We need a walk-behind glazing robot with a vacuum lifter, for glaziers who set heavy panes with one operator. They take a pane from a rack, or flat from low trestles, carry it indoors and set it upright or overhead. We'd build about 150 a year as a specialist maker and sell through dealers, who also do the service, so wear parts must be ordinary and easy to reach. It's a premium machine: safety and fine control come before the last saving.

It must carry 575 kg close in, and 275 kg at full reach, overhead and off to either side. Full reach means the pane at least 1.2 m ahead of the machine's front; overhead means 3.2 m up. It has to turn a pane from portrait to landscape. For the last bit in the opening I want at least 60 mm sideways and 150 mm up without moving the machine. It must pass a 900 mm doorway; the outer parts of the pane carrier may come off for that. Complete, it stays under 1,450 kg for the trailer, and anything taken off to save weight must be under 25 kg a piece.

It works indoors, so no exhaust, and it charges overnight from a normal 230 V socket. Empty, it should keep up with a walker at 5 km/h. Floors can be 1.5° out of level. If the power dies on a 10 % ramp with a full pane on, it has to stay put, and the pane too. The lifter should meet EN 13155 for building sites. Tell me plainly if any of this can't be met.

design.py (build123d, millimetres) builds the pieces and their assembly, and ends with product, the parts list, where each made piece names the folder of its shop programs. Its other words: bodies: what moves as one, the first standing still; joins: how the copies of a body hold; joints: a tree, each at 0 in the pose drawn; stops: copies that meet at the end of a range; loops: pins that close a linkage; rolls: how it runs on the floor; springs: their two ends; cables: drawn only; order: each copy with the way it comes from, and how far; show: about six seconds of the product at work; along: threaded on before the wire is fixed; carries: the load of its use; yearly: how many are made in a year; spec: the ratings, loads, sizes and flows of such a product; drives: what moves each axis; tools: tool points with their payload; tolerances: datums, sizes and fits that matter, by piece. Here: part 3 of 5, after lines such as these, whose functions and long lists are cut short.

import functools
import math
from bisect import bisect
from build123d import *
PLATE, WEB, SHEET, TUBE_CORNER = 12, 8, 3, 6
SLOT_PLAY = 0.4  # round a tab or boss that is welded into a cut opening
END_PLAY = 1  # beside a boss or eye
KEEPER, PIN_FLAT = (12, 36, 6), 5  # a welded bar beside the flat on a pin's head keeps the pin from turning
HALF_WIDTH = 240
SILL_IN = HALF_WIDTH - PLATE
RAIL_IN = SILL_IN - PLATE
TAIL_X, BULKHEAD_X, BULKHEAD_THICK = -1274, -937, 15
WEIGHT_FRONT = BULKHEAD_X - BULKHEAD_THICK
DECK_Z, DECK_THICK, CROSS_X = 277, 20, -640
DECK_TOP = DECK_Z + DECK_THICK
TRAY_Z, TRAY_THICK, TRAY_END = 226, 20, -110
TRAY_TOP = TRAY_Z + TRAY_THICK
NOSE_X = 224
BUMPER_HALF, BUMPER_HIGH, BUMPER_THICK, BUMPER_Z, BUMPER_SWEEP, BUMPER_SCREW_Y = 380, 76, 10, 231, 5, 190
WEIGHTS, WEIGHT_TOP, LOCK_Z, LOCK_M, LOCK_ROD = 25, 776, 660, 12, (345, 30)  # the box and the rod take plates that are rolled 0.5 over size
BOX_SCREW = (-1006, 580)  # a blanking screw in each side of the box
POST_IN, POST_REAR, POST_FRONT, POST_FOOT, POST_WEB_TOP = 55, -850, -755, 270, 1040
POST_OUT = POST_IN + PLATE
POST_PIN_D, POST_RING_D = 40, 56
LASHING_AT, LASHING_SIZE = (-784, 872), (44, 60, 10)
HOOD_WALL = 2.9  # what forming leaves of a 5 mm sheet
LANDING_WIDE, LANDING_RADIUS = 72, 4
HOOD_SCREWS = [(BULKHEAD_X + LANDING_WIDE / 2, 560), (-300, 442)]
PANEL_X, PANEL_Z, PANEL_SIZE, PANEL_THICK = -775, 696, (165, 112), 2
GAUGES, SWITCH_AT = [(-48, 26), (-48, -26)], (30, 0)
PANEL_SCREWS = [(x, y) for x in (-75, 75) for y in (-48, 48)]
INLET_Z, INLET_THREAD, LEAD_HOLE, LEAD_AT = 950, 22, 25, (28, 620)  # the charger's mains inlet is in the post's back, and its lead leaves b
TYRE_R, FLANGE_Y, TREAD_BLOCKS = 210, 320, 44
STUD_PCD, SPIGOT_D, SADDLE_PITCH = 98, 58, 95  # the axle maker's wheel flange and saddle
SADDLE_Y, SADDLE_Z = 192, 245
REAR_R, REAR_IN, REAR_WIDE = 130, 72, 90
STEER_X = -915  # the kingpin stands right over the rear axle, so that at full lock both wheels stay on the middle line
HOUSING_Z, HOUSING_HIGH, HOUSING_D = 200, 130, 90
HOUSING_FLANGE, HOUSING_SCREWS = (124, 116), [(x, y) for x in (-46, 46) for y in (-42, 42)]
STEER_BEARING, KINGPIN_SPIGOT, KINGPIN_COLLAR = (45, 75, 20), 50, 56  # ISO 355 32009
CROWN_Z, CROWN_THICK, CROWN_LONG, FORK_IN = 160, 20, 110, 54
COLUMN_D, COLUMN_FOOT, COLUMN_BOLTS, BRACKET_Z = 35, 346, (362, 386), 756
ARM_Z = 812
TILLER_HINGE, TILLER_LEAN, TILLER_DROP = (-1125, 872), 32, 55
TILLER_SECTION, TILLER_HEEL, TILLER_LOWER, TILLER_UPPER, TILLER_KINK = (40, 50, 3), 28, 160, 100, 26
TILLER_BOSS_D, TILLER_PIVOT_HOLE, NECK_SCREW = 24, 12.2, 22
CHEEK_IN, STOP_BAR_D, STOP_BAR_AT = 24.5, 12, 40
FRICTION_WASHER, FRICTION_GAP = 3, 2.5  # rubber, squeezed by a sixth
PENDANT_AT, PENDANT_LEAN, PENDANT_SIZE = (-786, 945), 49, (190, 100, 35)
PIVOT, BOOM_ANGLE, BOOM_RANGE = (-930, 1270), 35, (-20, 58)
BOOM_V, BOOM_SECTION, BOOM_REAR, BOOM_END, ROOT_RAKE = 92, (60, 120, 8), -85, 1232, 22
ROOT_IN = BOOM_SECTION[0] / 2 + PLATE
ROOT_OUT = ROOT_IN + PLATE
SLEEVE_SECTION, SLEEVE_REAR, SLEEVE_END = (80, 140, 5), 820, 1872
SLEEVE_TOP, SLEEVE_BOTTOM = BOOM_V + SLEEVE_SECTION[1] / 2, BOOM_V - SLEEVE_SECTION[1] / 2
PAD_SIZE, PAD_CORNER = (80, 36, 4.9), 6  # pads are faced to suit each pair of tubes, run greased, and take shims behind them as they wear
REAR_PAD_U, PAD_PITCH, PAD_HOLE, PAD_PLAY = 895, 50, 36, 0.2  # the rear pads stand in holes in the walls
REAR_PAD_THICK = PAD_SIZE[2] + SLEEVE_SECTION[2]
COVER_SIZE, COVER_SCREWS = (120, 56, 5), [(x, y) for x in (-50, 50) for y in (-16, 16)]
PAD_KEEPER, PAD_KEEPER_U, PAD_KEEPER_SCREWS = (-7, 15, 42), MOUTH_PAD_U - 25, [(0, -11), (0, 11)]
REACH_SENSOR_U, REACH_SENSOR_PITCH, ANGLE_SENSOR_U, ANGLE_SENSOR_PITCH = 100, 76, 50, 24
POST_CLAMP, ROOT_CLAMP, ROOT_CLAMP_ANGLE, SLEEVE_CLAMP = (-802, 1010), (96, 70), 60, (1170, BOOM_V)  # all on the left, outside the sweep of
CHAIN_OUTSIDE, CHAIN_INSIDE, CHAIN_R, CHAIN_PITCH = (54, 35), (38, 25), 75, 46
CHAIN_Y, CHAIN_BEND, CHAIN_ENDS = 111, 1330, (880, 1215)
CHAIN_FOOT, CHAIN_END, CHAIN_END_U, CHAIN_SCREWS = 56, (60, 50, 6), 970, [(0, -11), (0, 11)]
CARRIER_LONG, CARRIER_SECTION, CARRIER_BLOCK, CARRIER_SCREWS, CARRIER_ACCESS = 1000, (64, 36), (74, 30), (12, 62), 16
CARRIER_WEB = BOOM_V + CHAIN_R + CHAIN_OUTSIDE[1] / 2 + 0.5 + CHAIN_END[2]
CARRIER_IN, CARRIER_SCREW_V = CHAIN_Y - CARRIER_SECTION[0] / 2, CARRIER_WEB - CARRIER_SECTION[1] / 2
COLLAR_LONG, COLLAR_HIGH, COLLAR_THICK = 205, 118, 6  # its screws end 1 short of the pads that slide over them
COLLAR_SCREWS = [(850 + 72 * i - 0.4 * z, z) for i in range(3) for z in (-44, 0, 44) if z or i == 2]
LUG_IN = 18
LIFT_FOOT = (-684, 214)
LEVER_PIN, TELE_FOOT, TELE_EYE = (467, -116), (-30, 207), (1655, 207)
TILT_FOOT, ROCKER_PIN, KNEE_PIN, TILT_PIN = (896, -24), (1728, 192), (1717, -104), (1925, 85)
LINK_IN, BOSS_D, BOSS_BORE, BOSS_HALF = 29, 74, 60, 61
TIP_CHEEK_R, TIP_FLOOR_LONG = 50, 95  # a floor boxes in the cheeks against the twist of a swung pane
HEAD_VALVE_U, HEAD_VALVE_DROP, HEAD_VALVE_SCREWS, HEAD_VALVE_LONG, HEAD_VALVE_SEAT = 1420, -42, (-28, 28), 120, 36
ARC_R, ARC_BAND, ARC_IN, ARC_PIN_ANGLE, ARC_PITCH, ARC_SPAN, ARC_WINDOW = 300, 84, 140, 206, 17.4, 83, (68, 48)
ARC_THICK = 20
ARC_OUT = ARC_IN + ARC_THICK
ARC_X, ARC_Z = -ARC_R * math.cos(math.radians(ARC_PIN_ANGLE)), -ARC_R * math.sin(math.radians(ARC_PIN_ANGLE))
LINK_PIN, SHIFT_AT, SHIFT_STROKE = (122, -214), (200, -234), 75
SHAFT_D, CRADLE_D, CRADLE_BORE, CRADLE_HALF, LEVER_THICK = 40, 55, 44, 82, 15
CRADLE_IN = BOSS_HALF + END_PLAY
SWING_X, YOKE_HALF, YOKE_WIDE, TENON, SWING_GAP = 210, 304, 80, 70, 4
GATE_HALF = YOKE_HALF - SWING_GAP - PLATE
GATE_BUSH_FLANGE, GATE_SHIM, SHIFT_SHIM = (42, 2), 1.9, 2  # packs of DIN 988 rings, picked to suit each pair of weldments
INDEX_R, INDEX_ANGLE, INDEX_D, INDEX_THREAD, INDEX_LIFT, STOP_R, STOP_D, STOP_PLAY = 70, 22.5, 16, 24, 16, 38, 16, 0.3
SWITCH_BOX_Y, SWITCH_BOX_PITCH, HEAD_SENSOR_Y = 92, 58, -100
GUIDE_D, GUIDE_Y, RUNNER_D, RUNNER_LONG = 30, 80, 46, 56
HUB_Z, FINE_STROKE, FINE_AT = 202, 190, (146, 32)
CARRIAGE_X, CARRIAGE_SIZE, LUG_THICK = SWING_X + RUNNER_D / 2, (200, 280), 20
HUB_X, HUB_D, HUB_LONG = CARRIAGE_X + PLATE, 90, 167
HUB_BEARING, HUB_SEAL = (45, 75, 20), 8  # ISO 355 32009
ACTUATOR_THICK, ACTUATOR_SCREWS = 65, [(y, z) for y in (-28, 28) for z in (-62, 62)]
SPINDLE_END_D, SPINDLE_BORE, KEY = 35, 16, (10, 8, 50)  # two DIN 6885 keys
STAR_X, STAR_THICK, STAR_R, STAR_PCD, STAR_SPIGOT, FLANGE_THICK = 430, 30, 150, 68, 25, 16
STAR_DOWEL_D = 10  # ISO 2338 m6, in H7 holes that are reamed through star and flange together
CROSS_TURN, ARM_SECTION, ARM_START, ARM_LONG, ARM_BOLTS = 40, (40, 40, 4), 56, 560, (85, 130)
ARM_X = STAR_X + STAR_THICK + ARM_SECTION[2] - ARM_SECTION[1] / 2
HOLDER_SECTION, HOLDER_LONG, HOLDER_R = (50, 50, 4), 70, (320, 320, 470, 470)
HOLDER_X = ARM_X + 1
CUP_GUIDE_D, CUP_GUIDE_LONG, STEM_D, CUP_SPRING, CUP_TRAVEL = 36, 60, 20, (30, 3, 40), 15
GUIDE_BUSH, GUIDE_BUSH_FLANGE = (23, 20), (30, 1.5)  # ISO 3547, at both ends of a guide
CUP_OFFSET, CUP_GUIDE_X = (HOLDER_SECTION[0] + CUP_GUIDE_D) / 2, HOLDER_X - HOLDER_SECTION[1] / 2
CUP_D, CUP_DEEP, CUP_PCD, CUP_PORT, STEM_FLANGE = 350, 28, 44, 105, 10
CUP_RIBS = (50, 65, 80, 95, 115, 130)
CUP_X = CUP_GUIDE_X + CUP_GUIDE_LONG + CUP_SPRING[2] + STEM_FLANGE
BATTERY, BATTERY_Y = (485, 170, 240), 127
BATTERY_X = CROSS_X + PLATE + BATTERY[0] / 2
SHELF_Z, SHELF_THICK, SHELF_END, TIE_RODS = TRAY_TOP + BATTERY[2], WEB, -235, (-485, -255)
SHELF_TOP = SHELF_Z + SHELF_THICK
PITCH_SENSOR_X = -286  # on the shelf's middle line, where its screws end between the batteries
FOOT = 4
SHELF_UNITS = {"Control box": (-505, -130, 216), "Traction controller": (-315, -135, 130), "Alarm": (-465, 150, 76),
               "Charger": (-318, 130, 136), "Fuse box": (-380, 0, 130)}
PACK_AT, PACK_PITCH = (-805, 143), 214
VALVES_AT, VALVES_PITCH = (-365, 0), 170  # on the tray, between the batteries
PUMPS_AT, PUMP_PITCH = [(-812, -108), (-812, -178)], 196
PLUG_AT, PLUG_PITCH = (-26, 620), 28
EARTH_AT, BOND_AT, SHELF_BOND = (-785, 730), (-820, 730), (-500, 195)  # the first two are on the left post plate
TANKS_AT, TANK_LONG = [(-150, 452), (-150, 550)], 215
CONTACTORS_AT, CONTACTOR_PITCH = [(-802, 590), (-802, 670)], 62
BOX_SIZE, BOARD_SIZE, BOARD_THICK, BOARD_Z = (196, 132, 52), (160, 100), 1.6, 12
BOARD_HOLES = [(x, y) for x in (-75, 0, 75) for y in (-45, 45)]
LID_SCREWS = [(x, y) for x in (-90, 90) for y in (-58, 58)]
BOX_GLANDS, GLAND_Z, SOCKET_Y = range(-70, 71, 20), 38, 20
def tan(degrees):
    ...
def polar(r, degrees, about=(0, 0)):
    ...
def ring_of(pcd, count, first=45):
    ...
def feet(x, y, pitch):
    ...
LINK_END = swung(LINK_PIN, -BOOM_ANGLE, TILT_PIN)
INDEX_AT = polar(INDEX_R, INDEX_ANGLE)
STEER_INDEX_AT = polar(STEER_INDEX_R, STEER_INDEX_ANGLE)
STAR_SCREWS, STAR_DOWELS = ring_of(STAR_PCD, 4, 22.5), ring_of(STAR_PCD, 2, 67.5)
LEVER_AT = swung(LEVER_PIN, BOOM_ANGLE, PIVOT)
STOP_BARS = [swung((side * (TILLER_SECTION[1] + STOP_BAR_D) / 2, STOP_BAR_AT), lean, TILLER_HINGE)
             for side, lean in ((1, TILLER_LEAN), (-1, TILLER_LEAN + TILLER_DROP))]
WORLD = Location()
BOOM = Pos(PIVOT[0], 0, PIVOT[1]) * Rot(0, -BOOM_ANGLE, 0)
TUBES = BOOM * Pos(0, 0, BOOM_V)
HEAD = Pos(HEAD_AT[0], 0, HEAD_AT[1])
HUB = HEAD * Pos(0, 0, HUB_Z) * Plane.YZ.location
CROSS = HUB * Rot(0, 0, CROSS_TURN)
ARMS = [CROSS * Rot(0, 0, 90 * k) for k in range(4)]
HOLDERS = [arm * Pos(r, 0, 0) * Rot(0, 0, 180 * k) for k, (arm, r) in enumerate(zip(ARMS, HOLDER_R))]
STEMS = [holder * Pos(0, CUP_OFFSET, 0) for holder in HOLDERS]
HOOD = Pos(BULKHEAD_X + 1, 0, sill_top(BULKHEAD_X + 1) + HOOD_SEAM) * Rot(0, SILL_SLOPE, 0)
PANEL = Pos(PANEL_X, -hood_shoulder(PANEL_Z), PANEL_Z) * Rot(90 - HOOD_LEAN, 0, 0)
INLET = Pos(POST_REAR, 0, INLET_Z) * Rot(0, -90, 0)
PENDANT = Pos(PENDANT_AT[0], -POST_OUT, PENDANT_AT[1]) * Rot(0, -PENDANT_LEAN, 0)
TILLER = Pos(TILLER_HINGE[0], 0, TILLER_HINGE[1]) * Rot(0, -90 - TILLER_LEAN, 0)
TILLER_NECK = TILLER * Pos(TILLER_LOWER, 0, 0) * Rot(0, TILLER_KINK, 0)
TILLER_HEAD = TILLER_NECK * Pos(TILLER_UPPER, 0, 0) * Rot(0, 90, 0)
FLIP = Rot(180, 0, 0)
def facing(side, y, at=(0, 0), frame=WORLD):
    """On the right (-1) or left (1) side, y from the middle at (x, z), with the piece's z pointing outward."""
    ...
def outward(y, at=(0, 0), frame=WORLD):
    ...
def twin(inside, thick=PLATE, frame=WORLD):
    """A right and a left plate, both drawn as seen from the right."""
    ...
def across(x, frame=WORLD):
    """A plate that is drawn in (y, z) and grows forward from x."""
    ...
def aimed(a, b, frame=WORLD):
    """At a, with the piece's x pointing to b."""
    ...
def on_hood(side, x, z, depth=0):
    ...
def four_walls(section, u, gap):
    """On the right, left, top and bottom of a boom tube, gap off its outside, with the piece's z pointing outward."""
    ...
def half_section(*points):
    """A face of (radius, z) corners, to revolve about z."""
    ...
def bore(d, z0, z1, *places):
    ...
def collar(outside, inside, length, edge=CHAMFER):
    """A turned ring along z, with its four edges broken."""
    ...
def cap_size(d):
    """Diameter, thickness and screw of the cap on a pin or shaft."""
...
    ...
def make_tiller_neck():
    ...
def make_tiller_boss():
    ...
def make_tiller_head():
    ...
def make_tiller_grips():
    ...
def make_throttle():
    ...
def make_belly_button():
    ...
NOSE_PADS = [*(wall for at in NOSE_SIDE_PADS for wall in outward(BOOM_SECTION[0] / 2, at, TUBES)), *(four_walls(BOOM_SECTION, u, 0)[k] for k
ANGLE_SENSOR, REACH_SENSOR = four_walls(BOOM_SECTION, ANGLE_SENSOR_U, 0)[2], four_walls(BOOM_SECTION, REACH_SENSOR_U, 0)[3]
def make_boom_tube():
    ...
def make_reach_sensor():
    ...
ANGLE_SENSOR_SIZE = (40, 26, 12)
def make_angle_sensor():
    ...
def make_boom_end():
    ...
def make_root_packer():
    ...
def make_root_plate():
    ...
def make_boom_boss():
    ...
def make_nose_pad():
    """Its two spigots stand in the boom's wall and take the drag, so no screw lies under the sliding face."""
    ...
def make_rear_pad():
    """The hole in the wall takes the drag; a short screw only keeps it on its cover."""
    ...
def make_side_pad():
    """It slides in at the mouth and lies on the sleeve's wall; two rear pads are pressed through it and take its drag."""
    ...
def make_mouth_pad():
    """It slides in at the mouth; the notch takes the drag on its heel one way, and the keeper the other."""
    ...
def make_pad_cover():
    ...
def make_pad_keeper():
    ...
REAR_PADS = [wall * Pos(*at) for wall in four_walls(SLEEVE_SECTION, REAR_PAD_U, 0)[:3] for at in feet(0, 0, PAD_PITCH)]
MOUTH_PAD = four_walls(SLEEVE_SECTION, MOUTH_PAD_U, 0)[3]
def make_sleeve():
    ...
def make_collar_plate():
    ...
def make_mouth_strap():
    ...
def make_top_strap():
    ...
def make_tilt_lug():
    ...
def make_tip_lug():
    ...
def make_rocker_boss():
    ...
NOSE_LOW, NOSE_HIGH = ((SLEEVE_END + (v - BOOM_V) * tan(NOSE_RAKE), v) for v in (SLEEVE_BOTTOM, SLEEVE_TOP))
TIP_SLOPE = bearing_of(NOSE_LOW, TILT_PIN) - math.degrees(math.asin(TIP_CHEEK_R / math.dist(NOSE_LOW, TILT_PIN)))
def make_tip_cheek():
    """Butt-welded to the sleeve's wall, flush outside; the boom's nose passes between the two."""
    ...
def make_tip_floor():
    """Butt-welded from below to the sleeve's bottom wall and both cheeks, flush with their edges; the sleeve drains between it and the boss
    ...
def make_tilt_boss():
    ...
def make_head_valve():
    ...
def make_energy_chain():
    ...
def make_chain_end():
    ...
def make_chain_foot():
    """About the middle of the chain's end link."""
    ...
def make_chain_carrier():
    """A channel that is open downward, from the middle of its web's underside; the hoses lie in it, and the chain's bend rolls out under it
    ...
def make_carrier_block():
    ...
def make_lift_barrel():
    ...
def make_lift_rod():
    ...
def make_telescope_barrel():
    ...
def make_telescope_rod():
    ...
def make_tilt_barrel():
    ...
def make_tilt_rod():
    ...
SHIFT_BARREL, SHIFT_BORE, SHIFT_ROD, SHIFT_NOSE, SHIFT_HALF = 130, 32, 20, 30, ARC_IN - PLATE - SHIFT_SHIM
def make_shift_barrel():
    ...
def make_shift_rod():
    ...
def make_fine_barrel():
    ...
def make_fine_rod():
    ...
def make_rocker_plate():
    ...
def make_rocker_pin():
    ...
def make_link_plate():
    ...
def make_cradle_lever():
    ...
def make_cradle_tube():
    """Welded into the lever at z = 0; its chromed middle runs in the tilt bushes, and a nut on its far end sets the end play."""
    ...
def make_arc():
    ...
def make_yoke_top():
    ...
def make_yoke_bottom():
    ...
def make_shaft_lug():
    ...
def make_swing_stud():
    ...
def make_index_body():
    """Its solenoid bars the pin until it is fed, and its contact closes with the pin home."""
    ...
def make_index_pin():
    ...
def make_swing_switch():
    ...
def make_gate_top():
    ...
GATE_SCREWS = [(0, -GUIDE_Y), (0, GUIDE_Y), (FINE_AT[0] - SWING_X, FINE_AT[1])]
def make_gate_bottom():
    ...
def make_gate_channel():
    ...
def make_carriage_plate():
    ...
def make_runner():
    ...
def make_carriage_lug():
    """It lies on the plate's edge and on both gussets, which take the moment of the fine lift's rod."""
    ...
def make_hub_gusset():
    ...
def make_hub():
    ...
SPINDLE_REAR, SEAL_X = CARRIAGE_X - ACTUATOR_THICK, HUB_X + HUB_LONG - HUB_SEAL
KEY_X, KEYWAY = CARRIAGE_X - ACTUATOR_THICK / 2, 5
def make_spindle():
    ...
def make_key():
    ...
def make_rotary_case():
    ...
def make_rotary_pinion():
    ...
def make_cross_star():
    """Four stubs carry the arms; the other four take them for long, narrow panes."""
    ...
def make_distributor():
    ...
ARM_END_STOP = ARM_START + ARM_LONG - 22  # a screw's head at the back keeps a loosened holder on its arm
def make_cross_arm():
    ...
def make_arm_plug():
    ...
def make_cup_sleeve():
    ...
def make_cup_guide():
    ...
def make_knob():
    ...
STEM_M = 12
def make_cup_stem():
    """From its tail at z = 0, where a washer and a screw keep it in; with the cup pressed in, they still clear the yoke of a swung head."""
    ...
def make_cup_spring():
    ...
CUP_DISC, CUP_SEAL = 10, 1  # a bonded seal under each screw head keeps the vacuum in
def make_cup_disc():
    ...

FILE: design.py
def make_cup_rubber():
    r, disc, face = CUP_D / 2, CUP_D / 2 - 28, CUP_DEEP - 7
    with BuildPart() as p:
        revolve(half_section((0, CUP_DISC), (disc, CUP_DISC), (disc, 0), (disc + 7, 0), (r, CUP_DEEP - 2), (r, CUP_DEEP), (r - 6, CUP_DEEP),
                             (disc + 2, face), (0, face)), Axis.Z)
        with BuildSketch(Plane.XY.offset(face)):
            for rib in reversed(CUP_RIBS):
                Circle(rib + 2)
                Circle(rib - 2, mode=Mode.SUBTRACT)
            with PolarLocations(0, 2, angular_range=180):  # gaps let the air across the ribs
                Rectangle(CUP_D, 6, mode=Mode.SUBTRACT)
        extrude(amount=1.5)
        bore(15, CUP_DISC, CUP_DEEP, *ring_of(CUP_PCD, 4))
        bore(8, CUP_DISC, CUP_DEEP, (CUP_PORT, 0))
    return p.part


# Where every copy stands, by the body that carries it

def pinned(name, half, at, keeper, frame=WORLD, big=False):
    """A headed pin from the left, with its keeper on that bearing, and its cap and screw on the right."""
    pin_at, flat = facing(1, -half, at, frame) * Rot(0, 0, -keeper), cap_size(POST_PIN_D if big else 25)[0] / 2 - PIN_FLAT
    return {name: [pin_at], "Keeper": [pin_at * Pos(flat + SLOT_PLAY + KEEPER[0] / 2, 0, 2 * half)], **capped([facing(-1, half, at, frame)], big)}


def capped(places, big=False):
    size = "Large" if big else "Small"
    return {f"{size} cap": places, f"{size} cap screw": [at * Pos(0, 0, cap_size(SHAFT_D if big else 25)[1]) for at in places]}


def merged(*tables):
    table = {}
    for name, places in (item for t in tables for item in t.items()):
        table[name] = table.get(name, []) + places
    return table


def spread(frames, points, z=0):
    return [frame * Pos(x, y, z) for frame in frames for x, y in points]


def tank_end(y, z):
    return across(BULKHEAD_X) * Pos(y, z)


def front_wheel(side):
    hub = facing(side, FLANGE_Y, (0, TYRE_R))
    return {"Axle hub": [hub], "Front rim": [hub], "Front tyre": [hub], "Wheel nut": spread([hub], ring_of(STUD_PCD, 4), RIM_DISC)}


def rear_wheel(side):
    return {name: [facing(side, REAR_IN, REAR_AXLE)] for name in ("Rear rim", "Rear tyre")}


def cup(stem, disc):
    back = stem * Pos(0, 0, CUP_GUIDE_X)
    return {"Cup stem": [back], "Stem washer": [back * FLIP], "Stem screw": [back * FLIP * Pos(0, 0, 2.5)], "Cup disc": [disc], "Cup rubber": [disc],
            "Cup seal": spread([disc], ring_of(CUP_PCD, 4), CUP_DISC), "Cup screw": spread([disc], ring_of(CUP_PCD, 4), CUP_DISC + CUP_SEAL)}


REAR_AXLE = (STEER_X, REAR_R)
STEER = Pos(STEER_X, 0, 0)
STEER_INDEX = STEER * Pos(*STEER_INDEX_AT, ARM_Z + PLATE) * Rot(0, 0, 180)
STEER_BEARINGS = [STEER * Pos(0, 0, HOUSING_Z), STEER * Pos(0, 0, HOUSING_Z + HOUSING_HIGH) * FLIP]
HUB_BEARINGS = [Pos(0, 0, HUB_X), Pos(0, 0, SEAL_X) * FLIP]
WEIGHT_BACK = across(WEIGHT_FRONT - WEIGHTS * PLATE) * Pos(0, LOCK_Z) * FLIP
BUMPER_FACE = across(NOSE_X + PLATE + BUMPER_THICK)

BOX = Pos(*SHELF_UNITS["Control box"][:2], SHELF_TOP)
PITCH_SENSOR = Pos(PITCH_SENSOR_X, 0, SHELF_TOP) * Rot(0, 0, 90)
CONTACTORS = [facing(-1, POST_OUT, at) for at in CONTACTORS_AT]
PANEL_BACK = PANEL * Pos(0, 0, -HOOD_WALL) * FLIP
EARTH_POINTS = [facing(1, POST_OUT, EARTH_AT), facing(1, POST_OUT, BOND_AT), Pos(*SHELF_BOND, SHELF_TOP)]
PAD_COVER = four_walls(SLEEVE_SECTION, REAR_PAD_U, 0)[2]
CHAIN_SEAT = BOOM * Pos(CHAIN_ENDS[1] + CHAIN_FOOT / 2, CHAIN_Y, BOOM_V - CHAIN_R + CHAIN_OUTSIDE[1] / 2)
CHAIN_ANCHOR = BOOM * Pos(CHAIN_END_U, CHAIN_Y, CARRIER_WEB - CHAIN_END[2])
HEAD_VALVE = facing(1, SLEEVE_SECTION[0] / 2, (HEAD_VALVE_U, BOOM_V + HEAD_VALVE_DROP), BOOM)
SWING = HEAD * Pos(SWING_X, 0, ARC_Z)
SWING_ENDS = [SWING, SWING * FLIP]
YOKE_TOP = SWING * Pos(0, 0, YOKE_HALF + PLATE)
SWING_INDEX = YOKE_TOP * Pos(*INDEX_AT) * Rot(0, 0, 90)
CRADLE_TUBES = [(0, 0), LINK_PIN]
HOOD_PLUG, LEAD_OUT = (across(POST_FRONT) * Pos(*at) for at in (PLUG_AT, LEAD_AT))
HEAD_SENSOR = YOKE_TOP * Pos(0, HEAD_SENSOR_Y)
RUNNERS = [HEAD * Pos(SWING_X, y, HUB_Z) * turn * Pos(0, 0, CARRIAGE_SIZE[1] / 2) for turn in (WORLD, FLIP) for y in (-GUIDE_Y, GUIDE_Y)]
CARRIAGE_TOP = HEAD * Pos(0, 0, HUB_Z + CARRIAGE_SIZE[1] / 2)
DISCS = [stem * Pos(0, 0, CUP_X) * Rot(0, 0, 90 + 180 * k) for k, stem in enumerate(STEMS)]
PAD_HOLES = feet(0, 0, PAD_PITCH)

BODIES = {
    "chassis": merged({
        "Deck": [Pos(0, 0, DECK_Z)],
        "Steering housing": [STEER * Pos(0, 0, HOUSING_Z)],
        "Housing flange": [STEER * Pos(0, 0, DECK_Z - PLATE)],
        "Housing screw": spread([STEER], HOUSING_SCREWS, DECK_TOP),
        "Post plate": twin(POST_IN),
        "Post ring": [facing(side, POST_IN, at) for side in (-1, 1) for at in (LIFT_FOOT, PIVOT)],
        "Post back": [across(POST_REAR)],
        "Post front": [across(POST_FRONT - WEB)],
        "Bulkhead": [across(WEIGHT_FRONT)],
        "Column bracket": [Pos(0, 0, BRACKET_Z)],
        "Lock plate": [STEER * Pos(0, 0, ARM_Z - SWING_GAP - PLATE)],
        "Stop bar": [facing(1, 0, (POST_REAR - STOP_BAR_D / 2, ARM_Z + PLATE / 2))],
        "Lashing ring": [facing(side, POST_OUT, LASHING_AT) * Rot(0, 0, 90 - 90 * side) for side in (-1, 1)],
        "Tail plate": [across(TAIL_X)],
        "Cross plate": [across(CROSS_X)],
        "Tray": [Pos(0, 0, TRAY_Z)],
        "Rail": twin(RAIL_IN),
        "Side plate": twin(SILL_IN),
        "Axle pad": [Pos(0, side * SADDLE_Y, SADDLE_Z) for side in (-1, 1)],
        "Nose plate": [across(NOSE_X)],
        "Hood landing": [Pos(BULKHEAD_X + LANDING_WIDE, 0, 0) * Rot(0, 0, 180) * across(0), across(BULKHEAD_X)],
        "Landing nut": [on_hood(side, *HOOD_SCREWS[0], HOOD_WALL + SHEET) * FLIP for side in (-1, 1)],
        "Hose clamp": [facing(1, POST_OUT, POST_CLAMP) * Rot(0, 0, -90)],
        "Hood tab": [on_hood(side, *HOOD_SCREWS[1], HOOD_WALL + TAB_SIZE[2]) for side in (-1, 1)],
        "Pendant holder": [PENDANT * Rot(90, 0, 0)],
        "Steering cup": STEER_BEARINGS,
        "Column bush": [STEER * Pos(0, 0, BRACKET_Z + PLATE)],
        "Drive axle": [Pos(0, 0, TYRE_R)],
        "Saddle screw": spread([Pos(0, side * SADDLE_Y, SADDLE_Z - 8) * FLIP for side in (-1, 1)], feet(0, 0, SADDLE_PITCH)),
        "Counterweight": [across(WEIGHT_FRONT - (k + 1) * PLATE) for k in range(WEIGHTS)],
        "Lock rod": [WEIGHT_BACK * Pos(0, 0, LOCK_ROD[1])],
        "Lock washer": [WEIGHT_BACK],
        "Lock nut": [WEIGHT_BACK * Pos(0, 0, 2.5)],
        "Box screw": outward(HALF_WIDTH, BOX_SCREW),
        "Power pack": [Pos(*PACK_AT, DECK_TOP)],
        "Valve block": [Pos(*VALVES_AT, TRAY_TOP)],
        "Pack screw": spread([WORLD], feet(*PACK_AT, PACK_PITCH), DECK_TOP + FOOT) + spread([WORLD], feet(*VALVES_AT, VALVES_PITCH), TRAY_TOP + FOOT),
        "Vacuum pump": [Pos(*at, DECK_TOP) for at in PUMPS_AT],
        "Vacuum tank": [tank_end(*at) for at in TANKS_AT],
        "Vacuum valve": [tank_end(*at) * Pos(0, 0, TANK_LONG) for at in TANKS_AT],
        "Contactor": CONTACTORS,
        "Mains inlet": [INLET],
        "Lead grommet": [LEAD_OUT],
        "Hood plug": [HOOD_PLUG],
        "Plug screw": spread([HOOD_PLUG], feet(0, 0, PLUG_PITCH), PLUG_SIZE[2] - 3),
        "Battery": [Pos(BATTERY_X, side * BATTERY_Y, TRAY_TOP) for side in (-1, 1)],
        "Tie rod": [Pos(x, 0, TRAY_Z + 280) for x in TIE_RODS],
        "Shelf": [Pos(0, 0, SHELF_Z)],
        "Tie nut": [Pos(x, 0, SHELF_TOP) for x in TIE_RODS],
        **{name: [Pos(x, y, SHELF_TOP)] for name, (x, y, _) in SHELF_UNITS.items()},
        "Unit screw": spread([WORLD], [foot for at in PUMPS_AT for foot in feet(*at, PUMP_PITCH)], DECK_TOP + FOOT) + spread(CONTACTORS, feet(0, 0, CONTACTOR_PITCH), FOOT),
        "Shelf screw": spread([WORLD], [foot for unit in SHELF_UNITS.values() for foot in feet(*unit)], SHELF_TOP + FOOT),
        "Earth washer": EARTH_POINTS,
        "Earth screw": spread(EARTH_POINTS, [(0, 0)], 1),
        "Angle sensor": [PITCH_SENSOR],
        "Angle screw": spread([PITCH_SENSOR], feet(0, 0, ANGLE_SENSOR_PITCH), ANGLE_SENSOR_SIZE[2]),
        "Logic board": [BOX * Pos(0, 0, BOARD_Z)],
        "Board screw": spread([BOX], BOARD_HOLES, BOARD_Z + BOARD_THICK),
        "Gland": [facing(1, BOX_SIZE[1] / 2, (x, GLAND_Z), BOX) for x in BOX_GLANDS],
        "Control lid": [BOX * Pos(0, 0, BOX_SIZE[2])],
        "Lid screw": spread([BOX], LID_SCREWS, BOX_SIZE[2] + 3),
        "Hood": [HOOD],
        "Hood washer": [on_hood(side, *at) for at in HOOD_SCREWS for side in (-1, 1)],
        "Hood screw": [on_hood(side, *at, -1) for at in HOOD_SCREWS for side in (-1, 1)],
        "Panel": [PANEL],
        "Panel screw": spread([PANEL], PANEL_SCREWS, PANEL_THICK),
        "Panel nut": spread([PANEL_BACK], PANEL_SCREWS),
        "Gauge": spread([PANEL], GAUGES, PANEL_THICK),
        "Gauge nut": spread([PANEL_BACK], GAUGES),
        "Main switch": spread([PANEL], [SWITCH_AT], -HOOD_WALL),
        "Switch key": spread([PANEL], [SWITCH_AT], -HOOD_WALL),
        "Switch collar": spread([PANEL], [SWITCH_AT], PANEL_THICK),
        "Bumper": [Pos(NOSE_X + PLATE + BUMPER_THICK / 2, 0, BUMPER_Z - BUMPER_HIGH / 2)],
        "Bumper cap": spread([BUMPER_FACE], feet(0, BUMPER_Z, 2 * BUMPER_SCREW_Y)),
        "Bumper screw": spread([BUMPER_FACE], feet(0, BUMPER_Z, 2 * BUMPER_SCREW_Y), 8),
        "Pendant": [PENDANT * Pos(0, -HOLDER_WIDE / 2, 0)],
        "Stop button": [PENDANT * Pos(0, -HOLDER_WIDE / 2, 0) * Pos(*PENDANT_STOP_AT, PENDANT_SIZE[2] / 2)],
    }, *(pinned("Post pin", POST_OUT, at, keeper, big=True) for at, keeper in ((LIFT_FOOT, 90), (PIVOT, -90)))),
    "right wheel": front_wheel(-1),
    "left wheel": front_wheel(1),
    "steering": merged({
        "Kingpin": [STEER],
        "Fork crown": [STEER * Pos(0, 0, CROWN_Z)],
        "Fork cheek": twin(FORK_IN, frame=STEER),
        "Rear axle": [facing(1, 0, REAR_AXLE)],
        "Steering seal": [STEER_BEARINGS[0] * FLIP],
        "Steering cone": STEER_BEARINGS,
        "Kingpin nut": [STEER * Pos(0, 0, HOUSING_Z + HOUSING_HIGH)],
        "Column": [STEER],
        "Column bolt": [facing(1, COLUMN_D / 2, (STEER_X, z)) for z in COLUMN_BOLTS],
        "Column nut": [facing(-1, COLUMN_D / 2, (STEER_X, z)) for z in COLUMN_BOLTS],
        "Top grommet": [STEER * Pos(0, 0, COLUMN_TOP)],
        "Outlet grommet": [across(STEER_X + COLUMN_D / 2) * Pos(0, COLUMN_OUTLET[1])],
        "Tiller arm": [STEER * Pos(0, 0, ARM_Z)],
        "Tiller cheek": twin(CHEEK_IN, WEB),
        "Index body": [STEER_INDEX],
        "Stop bar": [facing(1, 0, at) for at in STOP_BARS],
        "Friction washer": outward(CHEEK_IN - (FRICTION_GAP + FRICTION_WASHER) / 2, TILLER_HINGE),
        "Tiller bolt": [facing(1, CHEEK_IN + WEB, TILLER_HINGE)],
        "Tiller nut": [facing(-1, CHEEK_IN + WEB, TILLER_HINGE)],
    }, capped(outward(REAR_AXLE_HALF, REAR_AXLE))),
    "steering pin": {"Index pin": [STEER_INDEX]},
    "right rear wheel": rear_wheel(-1),
    "left rear wheel": rear_wheel(1),
    "tiller": {
        "Tiller foot": [TILLER],
        "Tiller boss": [facing(1, FRICTION_GAP - CHEEK_IN, TILLER_HINGE)],
        "Tiller neck": [TILLER_NECK],
        "Tiller head": [TILLER_HEAD],
        "Tiller grips": [TILLER_HEAD],
        "Throttle": [TILLER_HEAD],
        "Belly button": [TILLER_HEAD * Pos(-14, 0, 218)],
        "Neck screw": [facing(1, TILLER_SECTION[0] / 2, (0, -NECK_SCREW), TILLER_HEAD)],
    },
    "lift barrel": {"Lift barrel": [aimed(LIFT_FOOT, LEVER_AT)]},
    "lift rod": {"Lift rod": [aimed(LEVER_AT, LIFT_FOOT)]},
    "boom": merged({
        "Boom tube": [TUBES],
        "Boom end": [TUBES * Plane((BOOM_REAR, 0, 0), (0, 1, 0), (-1, 0, -tan(ROOT_RAKE))).location],
        "Root packer": twin(ROOT_IN - PLATE, frame=BOOM),
        "Root plate": twin(ROOT_IN, frame=BOOM),
        "Boom boss": [facing(1, -ROOT_OUT, frame=BOOM)],
        "Boom bush": outward(ROOT_OUT, frame=BOOM),
        "Hose clamp": [facing(1, ROOT_OUT, ROOT_CLAMP, BOOM) * Rot(0, 0, -ROOT_CLAMP_ANGLE)],
        "Reach sensor": [REACH_SENSOR],
        "Reach screw": spread([REACH_SENSOR], feet(0, 0, REACH_SENSOR_PITCH), FOOT),
        "Angle sensor": [ANGLE_SENSOR],
        "Angle screw": spread([ANGLE_SENSOR], feet(0, 0, ANGLE_SENSOR_PITCH), ANGLE_SENSOR_SIZE[2]),
        "Nose pad": [pad * Pos(0, 0, PAD_SIZE[2]) * FLIP for pad in NOSE_PADS],
        "Carrier block": [facing(1, (ROOT_OUT + CARRIER_IN) / 2, (0, CARRIER_SCREW_V), BOOM)],
        "Chain carrier": [across(0, BOOM) * Pos(CHAIN_Y, CARRIER_WEB)],
        "Carrier screw": [facing(1, CARRIER_IN + SHEET, (u, CARRIER_SCREW_V), BOOM) for u in CARRIER_SCREWS],
        "Chain end": [CHAIN_ANCHOR],
        "Chain end screw": spread([CHAIN_ANCHOR], CHAIN_SCREWS, CHAIN_END[2] + SHEET),
    }, pinned("Lever pin", ROOT_OUT, LEVER_PIN, 180, BOOM), pinned("Root pin", ROOT_OUT, TELE_FOOT, -90, BOOM)),
    "sleeve": merged({
        "Sleeve": [TUBES],
        "Mouth strap": [BOOM * Pos(0, 0, SLEEVE_BOTTOM - PLATE)],
        "Top strap": [BOOM * Pos(0, 0, SLEEVE_TOP)],
        "Hose clamp": [facing(1, SLEEVE_SECTION[0] / 2, SLEEVE_CLAMP, BOOM)],
        "Tilt lug": twin(LUG_IN, frame=BOOM),
        "Tip lug": twin(LUG_IN, frame=BOOM),
        "Rocker boss": [facing(1, END_PLAY - ROOT_IN, ROCKER_PIN, BOOM)],
        "Rocker bush": outward(ROOT_IN - END_PLAY, ROCKER_PIN, BOOM),
        "Tip cheek": twin(SLEEVE_SECTION[0] / 2 - WEB, WEB, BOOM),
        "Tip floor": [aimed(NOSE_LOW, polar(TIP_FLOOR_LONG, TIP_SLOPE, NOSE_LOW), BOOM)],
        "Tilt boss": [facing(1, -BOSS_HALF, TILT_PIN, BOOM)],
        "Tilt bush": outward(BOSS_HALF, TILT_PIN, BOOM),
        "Rear pad": [at * Pos(0, 0, -REAR_PAD_THICK) for at in REAR_PADS],
        "Side pad": four_walls(SLEEVE_SECTION, REAR_PAD_U, -REAR_PAD_THICK)[:2],
        "Mouth pad": [MOUTH_PAD * Pos(0, 0, -REAR_PAD_THICK)],
        "Collar plate": twin(SLEEVE_SECTION[0] / 2, COLLAR_THICK, BOOM),
        "Collar screw": [at for place in COLLAR_SCREWS for at in outward(SLEEVE_SECTION[0] / 2 + COLLAR_THICK, place, TUBES)],
        "Side pad screw": spread(four_walls(SLEEVE_SECTION, REAR_PAD_U, COLLAR_THICK)[:2], PAD_HOLES),
        "Pad cover": [PAD_COVER],
        "Top pad screw": spread([PAD_COVER], COVER_SCREWS + PAD_HOLES, COVER_SIZE[2]),
        "Pad keeper": [BOOM * Pos(PAD_KEEPER_U, 0, SLEEVE_BOTTOM)],
        "Pad keeper screw": spread(four_walls(SLEEVE_SECTION, PAD_KEEPER_U, PLATE)[3:], PAD_KEEPER_SCREWS),
        "Chain foot": [CHAIN_SEAT],
        "Energy chain": [BOOM * Pos(CHAIN_BEND, CHAIN_Y, BOOM_V) * Rot(90, 0, 0)],
        "Chain screw": spread([CHAIN_SEAT * FLIP], CHAIN_SCREWS, (CHAIN_OUTSIDE[1] - CHAIN_INSIDE[1]) / 2),
        "Head valve": [HEAD_VALVE],
        "Valve screw": spread([HEAD_VALVE], [(x, 0) for x in HEAD_VALVE_SCREWS], HEAD_VALVE_SEAT),
    }, *(pinned("Lug pin", LUG_IN + PLATE, at, keeper, BOOM) for at, keeper in ((TELE_EYE, -90), (TILT_FOOT, 90)))),
    "telescope barrel": {"Telescope barrel": [aimed(TELE_FOOT, TELE_EYE, BOOM)]},
    "telescope rod": {"Telescope rod": [aimed(TELE_EYE, TELE_FOOT, BOOM)]},
    "tilt barrel": {"Tilt barrel": [aimed(TILT_FOOT, KNEE_PIN, BOOM)]},
    "tilt rod": {"Tilt rod": [aimed(KNEE_PIN, TILT_FOOT, BOOM)]},
    "rocker": merged({
        "Rocker plate": twin(ROOT_IN, frame=BOOM),
        "Rocker pin": [facing(1, 0, at, BOOM) for at in (ROCKER_PIN, KNEE_PIN)],
    }, *(capped(outward(ROOT_OUT, at, BOOM)) for at in (ROCKER_PIN, KNEE_PIN))),
    "link": {
        "Link plate": twin(LINK_IN, frame=BOOM),
        "Link bush": outward(LINK_IN + PLATE, KNEE_PIN, BOOM),
        "Tilt boss": [facing(1, -BOSS_HALF, LINK_END, BOOM)],
        "Tilt bush": outward(BOSS_HALF, LINK_END, BOOM),
    },
    "cradle": {
        "Cradle lever": twin(CRADLE_IN, LEVER_THICK, HEAD)[1:],
        "Cradle tube": [facing(-1, -CRADLE_HALF, at, HEAD) for at in CRADLE_TUBES],
        "Shaft bush": [at for place in CRADLE_TUBES for at in outward(CRADLE_HALF, place, HEAD)],
        "Cradle nut": [facing(-1, CRADLE_IN, at, HEAD) for at in CRADLE_TUBES],
        "Shift barrel": [facing(1, CRADLE_IN, SHIFT_AT, HEAD)],
    },
    "yoke": merged({
        "Arc": twin(ARC_IN, ARC_THICK, HEAD),
        "Yoke top": [SWING * Pos(0, 0, YOKE_HALF)],
        "Yoke bottom": [SWING * Pos(0, 0, -YOKE_HALF - PLATE)],
        "Shaft lug": twin(ARC_IN - PLATE, frame=HEAD),
        "Tilt shaft": [facing(1, -ARC_OUT, frame=HEAD)],
        "Link shaft": [facing(1, -ARC_IN, LINK_PIN, HEAD)],
        "Shift rod": [facing(1, 0, SHIFT_AT, HEAD)],
        "Shift shim": outward(SHIFT_HALF, SHIFT_AT, HEAD),
        "Shift screw": outward(ARC_IN, SHIFT_AT, HEAD),
        "Gate shim": spread(SWING_ENDS, [(0, 0)], YOKE_HALF - GATE_SHIM),
        "Swing stud": spread(SWING_ENDS, [(0, 0)], YOKE_HALF),
        "Stud washer": spread(SWING_ENDS, [(0, 0)], YOKE_HALF + PLATE),
        "Stud nut": spread(SWING_ENDS, [(0, 0)], YOKE_HALF + PLATE + 3),
        "Swing stop": [YOKE_TOP * Pos(-STOP_R, 0)],
        "Index body": [SWING_INDEX],
        "Swing switch": [YOKE_TOP * Pos(0, SWITCH_BOX_Y)],
        "Switch screw": spread([YOKE_TOP], feet(0, SWITCH_BOX_Y, SWITCH_BOX_PITCH), FOOT),
        "Angle sensor": [HEAD_SENSOR],
        "Angle screw": spread([HEAD_SENSOR], feet(0, 0, ANGLE_SENSOR_PITCH), ANGLE_SENSOR_SIZE[2]),
    }, capped(outward(ARC_OUT, frame=HEAD) + outward(ARC_IN, LINK_PIN, HEAD), big=True)),
    "index pin": {"Index pin": [SWING_INDEX]},
    "gate": {
        "Gate bottom": [SWING * Pos(0, 0, -GATE_HALF - PLATE)],
        "Gate channel": [SWING * Pos(0, 0, -GATE_HALF) * Rot(0, 0, turn) for turn in (180, 0)],
        "Gate top": [SWING * Pos(0, 0, GATE_HALF)],
        "Gate bush": spread(SWING_ENDS, [(0, 0)], GATE_HALF + PLATE),
        "Guide rod": spread([SWING], GATE_SCREWS[:2], -GATE_HALF),
        "Fine barrel": spread([SWING], GATE_SCREWS[2:], -GATE_HALF),
        "Gate screw": [at * FLIP for at in spread([SWING], GATE_SCREWS, -GATE_HALF - PLATE)],
    },
    "carriage": {
        "Carriage plate": [HUB * Pos(0, 0, CARRIAGE_X)],
        "Runner": [at * Pos(0, 0, -RUNNER_LONG) for at in RUNNERS],
        "Runner bush": RUNNERS,
        "Carriage lug": [CARRIAGE_TOP],
        "Hub": [HUB * Pos(0, 0, HUB_X)],
        "Hub gusset": twin(HUB_D / 2, WEB, HEAD * Pos(HUB_X, 0, HUB_Z)),
        "Hub cup": [HUB * at for at in HUB_BEARINGS],
        "Hub seal": [HUB * Pos(0, 0, SEAL_X + 1)],
        "Rotary case": [HUB * Pos(0, 0, SPINDLE_REAR)],
        "Rotary screw": spread([HUB], ACTUATOR_SCREWS, HUB_X),
        "Fine rod": [CARRIAGE_TOP * Pos(*FINE_AT)],
        "Fine rod screw": [CARRIAGE_TOP * Pos(*FINE_AT, LUG_THICK)],
    },
    "cross": {
        "Spindle": [CROSS],
        "Hub cone": [CROSS * at for at in HUB_BEARINGS],
        "Spindle nut": [CROSS * Pos(0, 0, HUB_X - 10)],
        "Key": [CROSS * Rot(0, 0, turn) * Pos(SPINDLE_END_D / 2 - KEYWAY, 0, KEY_X) for turn in (0, 180)],
        "Rotary pinion": [CROSS * Pos(0, 0, SPINDLE_REAR)],
        "Cross star": [CROSS * Pos(0, 0, STAR_X)],
        "Star dowel": spread([CROSS], STAR_DOWELS, STAR_X - FLANGE_THICK),
        "Star screw": spread([CROSS], STAR_SCREWS, STAR_X + STAR_THICK),
        "Distributor": [CROSS * Pos(0, 0, STAR_X + STAR_THICK) * Rot(0, 0, 45)],
        "Cross arm": spread(ARMS, [(0, 0)], ARM_X),
        "Arm bolt": spread(ARMS, [(r, 0) for r in ARM_BOLTS], ARM_X + ARM_SECTION[1] / 2),
        "Arm plug": spread(ARMS, [(ARM_START + ARM_LONG, 0)], ARM_X),
        "Arm stop": [at * FLIP for at in spread(ARMS, [(ARM_END_STOP, 0)], ARM_X - ARM_SECTION[1] / 2)],
        "Cup sleeve": spread(HOLDERS, [(0, 0)], HOLDER_X),
        "Cup guide": spread(STEMS, [(0, 0)], CUP_GUIDE_X + GUIDE_BUSH_FLANGE[1]),
        "Guide bush": [stem * Pos(0, 0, CUP_GUIDE_X + CUP_GUIDE_LONG / 2) * end * Pos(0, 0, CUP_GUIDE_LONG / 2 - GUIDE_BUSH_FLANGE[1]) for stem in STEMS for end in (FLIP, WORLD)],
        "Weld nut": spread(HOLDERS, [(0, 0)], HOLDER_X + HOLDER_SECTION[1] / 2),
        "Knob": spread(HOLDERS, [(0, 0)], ARM_X + ARM_SECTION[1] / 2),
        "Cup spring": spread(STEMS, [(0, 0)], CUP_GUIDE_X + CUP_GUIDE_LONG),
    },
    **{f"cup {k + 1}": cup(STEMS[k], DISCS[k]) for k in range(4)},
}
PLACES = merged(*BODIES.values())


def placed(name, piece):
    return [at * piece for at in PLACES[name]]


if __name__ == "__main__":
    assembly = Compound(children=[
        *placed("Deck", make_deck()),  # Deck
        *placed("Steering housing", make_steering_housing()),  # Steering housing
        *placed("Housing flange", make_housing_flange()),  # Housing flange
        *placed("Housing screw", screw("sunk", 10, 30)),  # Housing screw
        *placed("Post plate", make_post_plate()),  # Post plate
        *placed("Post ring", make_post_ring()),  # Post ring
        *placed("Post back", make_post_back()),  # Post back
        *placed("Post front", make_post_front()),  # Post front
        *placed("Bulkhead", make_bulkhead()),  # Bulkhead
        *placed("Column bracket", make_column_bracket()),  # Column bracket
        *placed("Lock plate", make_lock_plate()),  # Lock plate
        *placed("Lashing ring", make_lashing_ring()),  # Lashing ring
        *placed("Tail plate", make_tail_plate()),  # Tail plate
        *placed("Cross plate", make_cross_plate()),  # Cross plate
        *placed("Tray", make_tray()),  # Tray
        *placed("Rail", make_rail()),  # Rail
        *placed("Side plate", make_side_plate()),  # Side plate
        *placed("Axle pad", make_axle_pad()),  # Axle pad
        *placed("Nose plate", make_nose_plate()),  # Nose plate
        *placed("Hood landing", make_hood_landing()),  # Hood landing
        *placed("Hood tab", make_hood_tab()),  # Hood tab
        *placed("Pendant holder", make_pendant_holder()),  # Pendant holder
        *placed("Keeper", make_keeper()),  # Keeper
        *placed("Landing nut", nut(5)),  # Landing nut
        *placed("Hose clamp", make_hose_clamp()),  # Hose clamp
        *placed("Steering cup", taper_ring(STEER_BEARING, False)),  # Steering cup
        *placed("Steering cone", taper_ring(STEER_BEARING, True)),  # Steering cone
        *placed("Steering seal", make_steering_seal()),  # Steering seal
        *placed("Column bush", make_column_bush()),  # Column bush
        *placed("Drive axle", make_drive_axle()),  # Drive axle
        *placed("Axle hub", make_axle_hub()),  # Axle hub
        *placed("Saddle screw", screw("cap", 12, 20)),  # Saddle screw
        *placed("Front rim", make_front_rim()),  # Front rim
        *placed("Front tyre", make_front_tyre()),  # Front tyre
        *placed("Wheel nut", nut(12)),  # Wheel nut
        *placed("Counterweight", make_counterweight()),  # Counterweight
        *placed("Lock rod", stud_bar(LOCK_M, LOCK_ROD[0])),  # Lock rod
        *placed("Lock washer", collar(24, 13, 2.5, 0)),  # Lock washer

        *placed("Lock nut", nut(LOCK_M, True)),  # Lock nut
        *placed("Box screw", screw("button", 8, 12)),  # Box screw
        *placed("Power pack", make_power_pack()),  # Power pack
        *placed("Pack screw", screw("hex", 8, 16)),  # Pack screw
        *placed("Vacuum pump", make_vacuum_pump()),  # Vacuum pump
        *placed("Vacuum tank", make_vacuum_tank()),  # Vacuum tank
        *placed("Vacuum valve", make_vacuum_valve()),  # Vacuum valve
        *placed("Contactor", make_contactor()),  # Contactor
        *placed("Unit screw", screw("cap", 5, 12)),  # Unit screw
        *placed("Hood plug", make_hood_plug()),  # Hood plug
        *placed("Plug screw", screw("cap", 5, 30)),  # Plug screw
        *placed("Battery", make_battery()),  # Battery
        *placed("Tie rod", stud_bar(10, 280)),  # Tie rod
        *placed("Shelf", make_shelf()),  # Shelf
        *placed("Tie nut", nut(10, True)),  # Tie nut
        *placed("Control box", make_control_box()),  # Control box
        *placed("Control lid", make_control_lid()),  # Control lid
        *placed("Traction controller", make_traction_controller()),  # Traction controller
        *placed("Valve block", make_valve_block()),  # Valve block
        *placed("Charger", make_charger()),  # Charger
        *placed("Fuse box", make_fuse_box()),  # Fuse box
        *placed("Alarm", make_alarm()),  # Alarm
        *placed("Shelf screw", screw("cap", 5, 10)),  # Shelf screw
        *placed("Earth washer", collar(10, 5.3, 1, 0)),  # Earth washer
        *placed("Earth screw", screw("cap", 5, 8)),  # Earth screw
        *placed("Logic board", make_logic_board()),  # Logic board
        *placed("Board screw", screw("cap", 3, 8)),  # Board screw
        *placed("Gland", make_gland()),  # Gland
        *placed("Lid screw", screw("cap", 4, 12)),  # Lid screw
        *placed("Hood", make_hood()),  # Hood
        *placed("Hood washer", collar(10, 5.3, 1, 0)),  # Hood washer
        *placed("Hood screw", screw("button", 5, 12)),  # Hood screw
        *placed("Mains inlet", make_mains_inlet()),  # Mains inlet
        *placed("Lead grommet", grommet(LEAD_HOLE, WEB, 14)),  # Lead grommet
        *placed("Panel", make_panel()),  # Panel
        *placed("Panel screw", screw("button", 4, 12)),  # Panel screw
        *placed("Panel nut", nut(4, True)),  # Panel nut
        *placed("Gauge", make_gauge()),  # Gauge
        *placed("Gauge nut", nut(10, high=5)),  # Gauge nut
        *placed("Main switch", make_main_switch()),  # Main switch
        *placed("Switch key", make_switch_key()),  # Switch key
        *placed("Switch collar", make_switch_collar()),  # Switch collar
        *placed("Bumper", make_bumper()),  # Bumper
        *placed("Bumper cap", make_bumper_cap()),  # Bumper cap
        *placed("Bumper screw", screw("sunk", 10, 30)),  # Bumper screw
        *placed("Pendant", make_pendant()),  # Pendant
        *placed("Stop button", make_stop_button()),  # Stop button
        *placed("Post pin", make_post_pin()),  # Post pin
        *placed("Lever pin", make_lever_pin()),  # Lever pin
        *placed("Root pin", make_root_pin()),  # Root pin
        *placed("Lug pin", make_lug_pin()),  # Lug pin
        *placed("Small cap", make_small_cap()),  # Small cap
        *placed("Small cap screw", screw("sunk", 8, 20)),  # Small cap screw
        *placed("Large cap", make_large_cap()),  # Large cap
        *placed("Large cap screw", screw("sunk", 10, 25)),  # Large cap screw
        *placed("Kingpin", make_kingpin()),  # Kingpin
        *placed("Fork crown", make_fork_crown()),  # Fork crown
        *placed("Fork cheek", make_fork_cheek()),  # Fork cheek
        *placed("Rear axle", make_rear_axle()),  # Rear axle
        *placed("Kingpin nut", lock_nut(STEER_BEARING[0], 65, 10)),  # Kingpin nut
        *placed("Column", make_column()),  # Column
        *placed("Column bolt", screw("hex", 8, 50)),  # Column bolt
        *placed("Column nut", nut(8, True)),  # Column nut
        *placed("Tiller arm", make_tiller_arm()),  # Tiller arm
        *placed("Tiller cheek", make_tiller_cheek()),  # Tiller cheek
        *placed("Stop bar", make_stop_bar()),  # Stop bar
        *placed("Top grommet", grommet(COLUMN_BORE, 8, 18)),  # Top grommet
        *placed("Outlet grommet", grommet(COLUMN_OUTLET[0], 5, 7)),  # Outlet grommet
        *placed("Friction washer", collar(TILLER_BOSS_D, 13, FRICTION_WASHER, 0)),  # Friction washer
        *placed("Tiller bolt", screw("hex", 12, 85)),  # Tiller bolt
        *placed("Tiller nut", nut(12, True)),  # Tiller nut
        *placed("Rear rim", make_rear_rim()),  # Rear rim
        *placed("Rear tyre", make_rear_tyre()),  # Rear tyre
        *placed("Tiller foot", make_tiller_foot()),  # Tiller foot
        *placed("Tiller boss", make_tiller_boss()),  # Tiller boss
        *placed("Tiller neck", make_tiller_neck()),  # Tiller neck
        *placed("Tiller head", make_tiller_head()),  # Tiller head
        *placed("Tiller grips", make_tiller_grips()),  # Tiller grips
        *placed("Throttle", make_throttle()),  # Throttle
        *placed("Belly button", make_belly_button()),  # Belly button
        *placed("Neck screw", screw("button", 8, 20)),  # Neck screw
        *placed("Lift barrel", make_lift_barrel()),  # Lift barrel
        *placed("Lift rod", make_lift_rod()),  # Lift rod
        *placed("Boom tube", make_boom_tube()),  # Boom tube
        *placed("Boom end", make_boom_end()),  # Boom end
        *placed("Root packer", make_root_packer()),  # Root packer
        *placed("Root plate", make_root_plate()),  # Root plate
        *placed("Boom boss", make_boom_boss()),  # Boom boss
        *placed("Boom bush", bush(40, 46, 40)),  # Boom bush
        *placed("Reach sensor", make_reach_sensor()),  # Reach sensor
        *placed("Reach screw", screw("cap", 5, 12)),  # Reach screw
        *placed("Angle sensor", make_angle_sensor()),  # Angle sensor
        *placed("Angle screw", screw("cap", 5, 20)),  # Angle screw
        *placed("Nose pad", make_nose_pad()),  # Nose pad
        *placed("Carrier block", make_carrier_block()),  # Carrier block
        *placed("Chain carrier", make_chain_carrier()),  # Chain carrier
        *placed("Carrier screw", screw("cap", 8, 20)),  # Carrier screw
        *placed("Chain end", make_chain_end()),  # Chain end
        *placed("Chain end screw", screw("button", 5, 8)),  # Chain end screw
        *placed("Chain foot", make_chain_foot()),  # Chain foot
        *placed("Energy chain", make_energy_chain()),  # Energy chain
        *placed("Chain screw", screw("button", 5, 12)),  # Chain screw
        *placed("Telescope barrel", make_telescope_barrel()),  # Telescope barrel
        *placed("Telescope rod", make_telescope_rod()),  # Telescope rod
        *placed("Sleeve", make_sleeve()),  # Sleeve
        *placed("Mouth strap", make_mouth_strap()),  # Mouth strap
        *placed("Top strap", make_top_strap()),  # Top strap
        *placed("Tilt lug", make_tilt_lug()),  # Tilt lug
        *placed("Tip lug", make_tip_lug()),  # Tip lug
        *placed("Rocker boss", make_rocker_boss()),  # Rocker boss
        *placed("Rocker bush", bush(25, 28, 30)),  # Rocker bush
        *placed("Tip cheek", make_tip_cheek()),  # Tip cheek
        *placed("Tip floor", make_tip_floor()),  # Tip floor
        *placed("Tilt boss", make_tilt_boss()),  # Tilt boss
        *placed("Tilt bush", bush(55, 60, 40)),  # Tilt bush
        *placed("Rear pad", make_rear_pad()),  # Rear pad
        *placed("Side pad", make_side_pad()),  # Side pad
        *placed("Collar plate", make_collar_plate()),  # Collar plate
        *placed("Collar screw", screw("button", 5, 10)),  # Collar screw
        *placed("Side pad screw", screw("button", 5, 12)),  # Side pad screw
        *placed("Pad cover", make_pad_cover()),  # Pad cover
        *placed("Top pad screw", screw("button", 5, 10)),  # Top pad screw
        *placed("Mouth pad", make_mouth_pad()),  # Mouth pad
        *placed("Pad keeper", make_pad_keeper()),  # Pad keeper
        *placed("Pad keeper screw", screw("button", 6, 20)),  # Pad keeper screw
        *placed("Head valve", make_head_valve()),  # Head valve
        *placed("Valve screw", screw("cap", 5, 40)),  # Valve screw
        *placed("Tilt barrel", make_tilt_barrel()),  # Tilt barrel
        *placed("Tilt rod", make_tilt_rod()),  # Tilt rod
        *placed("Rocker plate", make_rocker_plate()),  # Rocker plate
        *placed("Rocker pin", make_rocker_pin()),  # Rocker pin
        *placed("Link plate", make_link_plate()),  # Link plate
        *placed("Link bush", bush(25, 28, 12)),  # Link bush
        *placed("Cradle lever", make_cradle_lever()),  # Cradle lever
        *placed("Cradle tube", make_cradle_tube()),  # Cradle tube
        *placed("Shaft bush", bush(40, 44, 30)),  # Shaft bush
        *placed("Cradle nut", lock_nut(CRADLE_D, 75, 11)),  # Cradle nut
        *placed("Shift barrel", make_shift_barrel()),  # Shift barrel
        *placed("Shift rod", make_shift_rod()),  # Shift rod
        *placed("Shift shim", collar(14, 8.1, SHIFT_SHIM, 0)),  # Shift shim
        *placed("Shift screw", screw("cap", 8, 30)),  # Shift screw
        *placed("Arc", make_arc()),  # Arc
        *placed("Yoke top", make_yoke_top()),  # Yoke top
        *placed("Yoke bottom", make_yoke_bottom()),  # Yoke bottom
        *placed("Shaft lug", make_shaft_lug()),  # Shaft lug
        *placed("Tilt shaft", make_tilt_shaft()),  # Tilt shaft
        *placed("Link shaft", make_link_shaft()),  # Link shaft
        *placed("Swing stud", make_swing_stud()),  # Swing stud
        *placed("Stud washer", collar(30, 17, 3, 0)),  # Stud washer
        *placed("Stud nut", nut(16, True)),  # Stud nut
        *placed("Swing stop", screw("cap", 16, 25)),  # Swing stop
        *placed("Index body", make_index_body()),  # Index body
        *placed("Index pin", make_index_pin()),  # Index pin
        *placed("Swing switch", make_swing_switch()),  # Swing switch
        *placed("Switch screw", screw("cap", 5, 12)),  # Switch screw
        *placed("Gate bottom", make_gate_bottom()),  # Gate bottom
        *placed("Gate channel", make_gate_channel()),  # Gate channel
        *placed("Gate top", make_gate_top()),  # Gate top
        *placed("Gate bush", bush(GUIDE_D, 34, PLATE, GATE_BUSH_FLANGE)),  # Gate bush
        *placed("Gate shim", collar(GATE_BUSH_FLANGE[0], GUIDE_D + 0.1, GATE_SHIM, 0)),  # Gate shim
        *placed("Guide rod", make_guide_rod()),  # Guide rod
        *placed("Fine barrel", make_fine_barrel()),  # Fine barrel
        *placed("Fine rod", make_fine_rod()),  # Fine rod
        *placed("Gate screw", screw("sunk", 10, 25)),  # Gate screw
        *placed("Fine rod screw", screw("cap", 10, 35)),  # Fine rod screw
        *placed("Carriage plate", make_carriage_plate()),  # Carriage plate
        *placed("Runner", make_runner()),  # Runner
        *placed("Carriage lug", make_carriage_lug()),  # Carriage lug
        *placed("Hub", make_hub()),  # Hub
        *placed("Hub gusset", make_hub_gusset()),  # Hub gusset
        *placed("Runner bush", bush(30, 34, 40)),  # Runner bush
        *placed("Hub cup", taper_ring(HUB_BEARING, False)),  # Hub cup
        *placed("Hub cone", taper_ring(HUB_BEARING, True)),  # Hub cone
        *placed("Hub seal", collar(HUB_BEARING[1], 55, HUB_SEAL - 1, 0)),  # Hub seal
        *placed("Rotary case", make_rotary_case()),  # Rotary case
        *placed("Rotary pinion", make_rotary_pinion()),  # Rotary pinion
        *placed("Rotary screw", screw("cap", 10, 25)),  # Rotary screw
        *placed("Spindle", make_spindle()),  # Spindle
        *placed("Spindle nut", lock_nut(45, 65, 10)),  # Spindle nut
        *placed("Key", make_key()),  # Key
        *placed("Cross star", make_cross_star()),  # Cross star
        *placed("Star dowel", dowel(STAR_DOWEL_D, 32)),  # Star dowel
        *placed("Star screw", screw("cap", 12, 45)),  # Star screw
        *placed("Distributor", make_distributor()),  # Distributor
        *placed("Cross arm", make_cross_arm()),  # Cross arm
        *placed("Arm bolt", screw("hex", 10, 25)),  # Arm bolt
        *placed("Arm plug", make_arm_plug()),  # Arm plug
        *placed("Arm stop", screw("cap", 5, 8)),  # Arm stop
        *placed("Cup sleeve", make_cup_sleeve()),  # Cup sleeve
        *placed("Cup guide", make_cup_guide()),  # Cup guide
        *placed("Guide bush", bush(STEM_D, *GUIDE_BUSH, GUIDE_BUSH_FLANGE)),  # Guide bush
        *placed("Weld nut", nut(10)),  # Weld nut
        *placed("Knob", make_knob()),  # Knob
        *placed("Cup spring", make_cup_spring()),  # Cup spring
        *placed("Cup stem", make_cup_stem()),  # Cup stem
        *placed("Stem washer", collar(24, 13, 2.5, 0)),  # Stem washer
        *placed("Stem screw", screw("hex", STEM_M, 20)),  # Stem screw
        *placed("Cup disc", make_cup_disc()),  # Cup disc
        *placed("Cup rubber", make_cup_rubber()),  # Cup rubber
        *placed("Cup seal", collar(14, 8.7, CUP_SEAL, 0)),  # Cup seal
        *placed("Cup screw", screw("button", 8, 20)),  # Cup screw
    ])

# Lists for the product

S355, S235, C45, CRMO, SHAFTING, POM = "structural steel S355", "mild steel S235", "steel C45", "alloy steel 42CrMo4", "hardened shaft steel", "acetal (POM)"
BLUE, ZINC, BLACK, GREY, RED = "#1672c8 paint", "zinc steel", "black plastic", "light grey plastic", "#c8281e plastic"
AXLE_NAME = "differential drive axle for 2000 kg, ratio 32, with motor 24 V 2000 W and spring brake 16 Nm"
FRONT_WHEEL_NAME, REAR_WHEEL_NAME = "turf wheel 16.5x6.50-8, foam filled, 4 x 98", "solid wheel 260x90 with ball bearings, bore 35"
BEARING_NAME, CHAIN_NAME = "tapered roller bearing 32009", "energy chain 25x38, bend radius 75, 14 links, with steel end brackets"
LIFT_NAME = "hydraulic cylinder 55/35 with counterbalance valve and pressure sensor"
TELE_NAME, TILT_NAME = "hydraulic cylinder 50/35 with two load-holding valves", "hydraulic cylinder 50/30 with two load-holding valves"
SHIFT_NAME, FINE_NAME = "through-rod hydraulic cylinder 32/20 x 75 with pilot check valves", "hydraulic cylinder 32/20 x 190 with pilot check valves on both ports"
ROTARY_NAME = "hydraulic rack and pinion rotary actuator, 180 degrees, 640 Nm at 190 bar, with holding valves"
TILLER_NAME, PENDANT_NAME = "tiller head 24 V with throttle and belly button", "wired pendant 24 V with emergency stop, release key, warning lamps and holding magnet"
SWITCH_NAME, BOX_NAME = "battery main switch 24 V 250 A with red key", "enclosure 196x132x55 IP65"
INDEX_NAME, CUP_NAME = "spring index plunger M24x2, hardened pin 16, with rest position, interlock solenoid 24 V 4 W and position contact", "suction cup 350 mm, rubber on an aluminium disc"
X, Y, Z = Vector(1, 0, 0), Vector(0, 1, 0), Vector(0, 0, 1)
ALONG, UP = (Vector(*polar(1, angle)).rotate(Axis.X, 90) for angle in (BOOM_ANGLE, BOOM_ANGLE + 90))


def made(name, material, finish, **more):
    return {"folder": name.lower().replace(" ", "_"), "material": material, "finish": finish, **more}


def standard(name):
    return {"bought": name, "finish": ZINC}


def unit(name, finish, material, grams, *threads):
    return {"bought": name, "finish": finish, "material": material, "grams": grams, **({"threads": threads} if threads else {})}


def male(d, pitch, start, end):
    return {"male": True, "d": d, "pitch": pitch, "from": start, "to": end}


def female(d, pitch, start, end):
    return {**male(d, pitch, start, end), "male": False}


BOX_THREADS = [*(female(4, 0.7, (x, y, BOX_SIZE[2]), (x, y, BOX_SIZE[2] - 14)) for x, y in LID_SCREWS),
               *(female(3, 0.5, (x, y, BOARD_Z), (x, y, FOOT)) for x, y in BOARD_HOLES),
               *(female(12, 1.5, (x, BOX_SIZE[1] / 2, GLAND_Z), (x, BOX_SIZE[1] / 2 - 4, GLAND_Z)) for x in BOX_GLANDS)]


def copies(name, *numbers):
    return [f"{name}-{k}" for k in numbers or range(1, len(PLACES[name]) + 1)]


def carried(body):
    """The names of a body's copies."""
    before = merged(*(BODIES[b] for b in list(BODIES)[:list(BODIES).index(body)]))
    return [f"{name}-{len(before.get(name, [])) + k + 1}" for name, places in BODIES[body].items() for k in range(len(places))]


def joined(kind, first, *others):
    """Joins each copy of the first to its share of each other piece: one to one, or one to several."""
    def named(what):
        return what if isinstance(what, list) else copies(what)
    pairs = []
    for a, b in ((named(first), named(other)) for other in others):
        count = max(len(a), len(b))
        pairs += [[a[k * len(a) // count], b[k * len(b) // count], kind] for k in range(count)]
    return pairs


def place_of(copy):
    name, _, number = copy.rpartition("-")
    return PLACES[name][int(number) - 1]
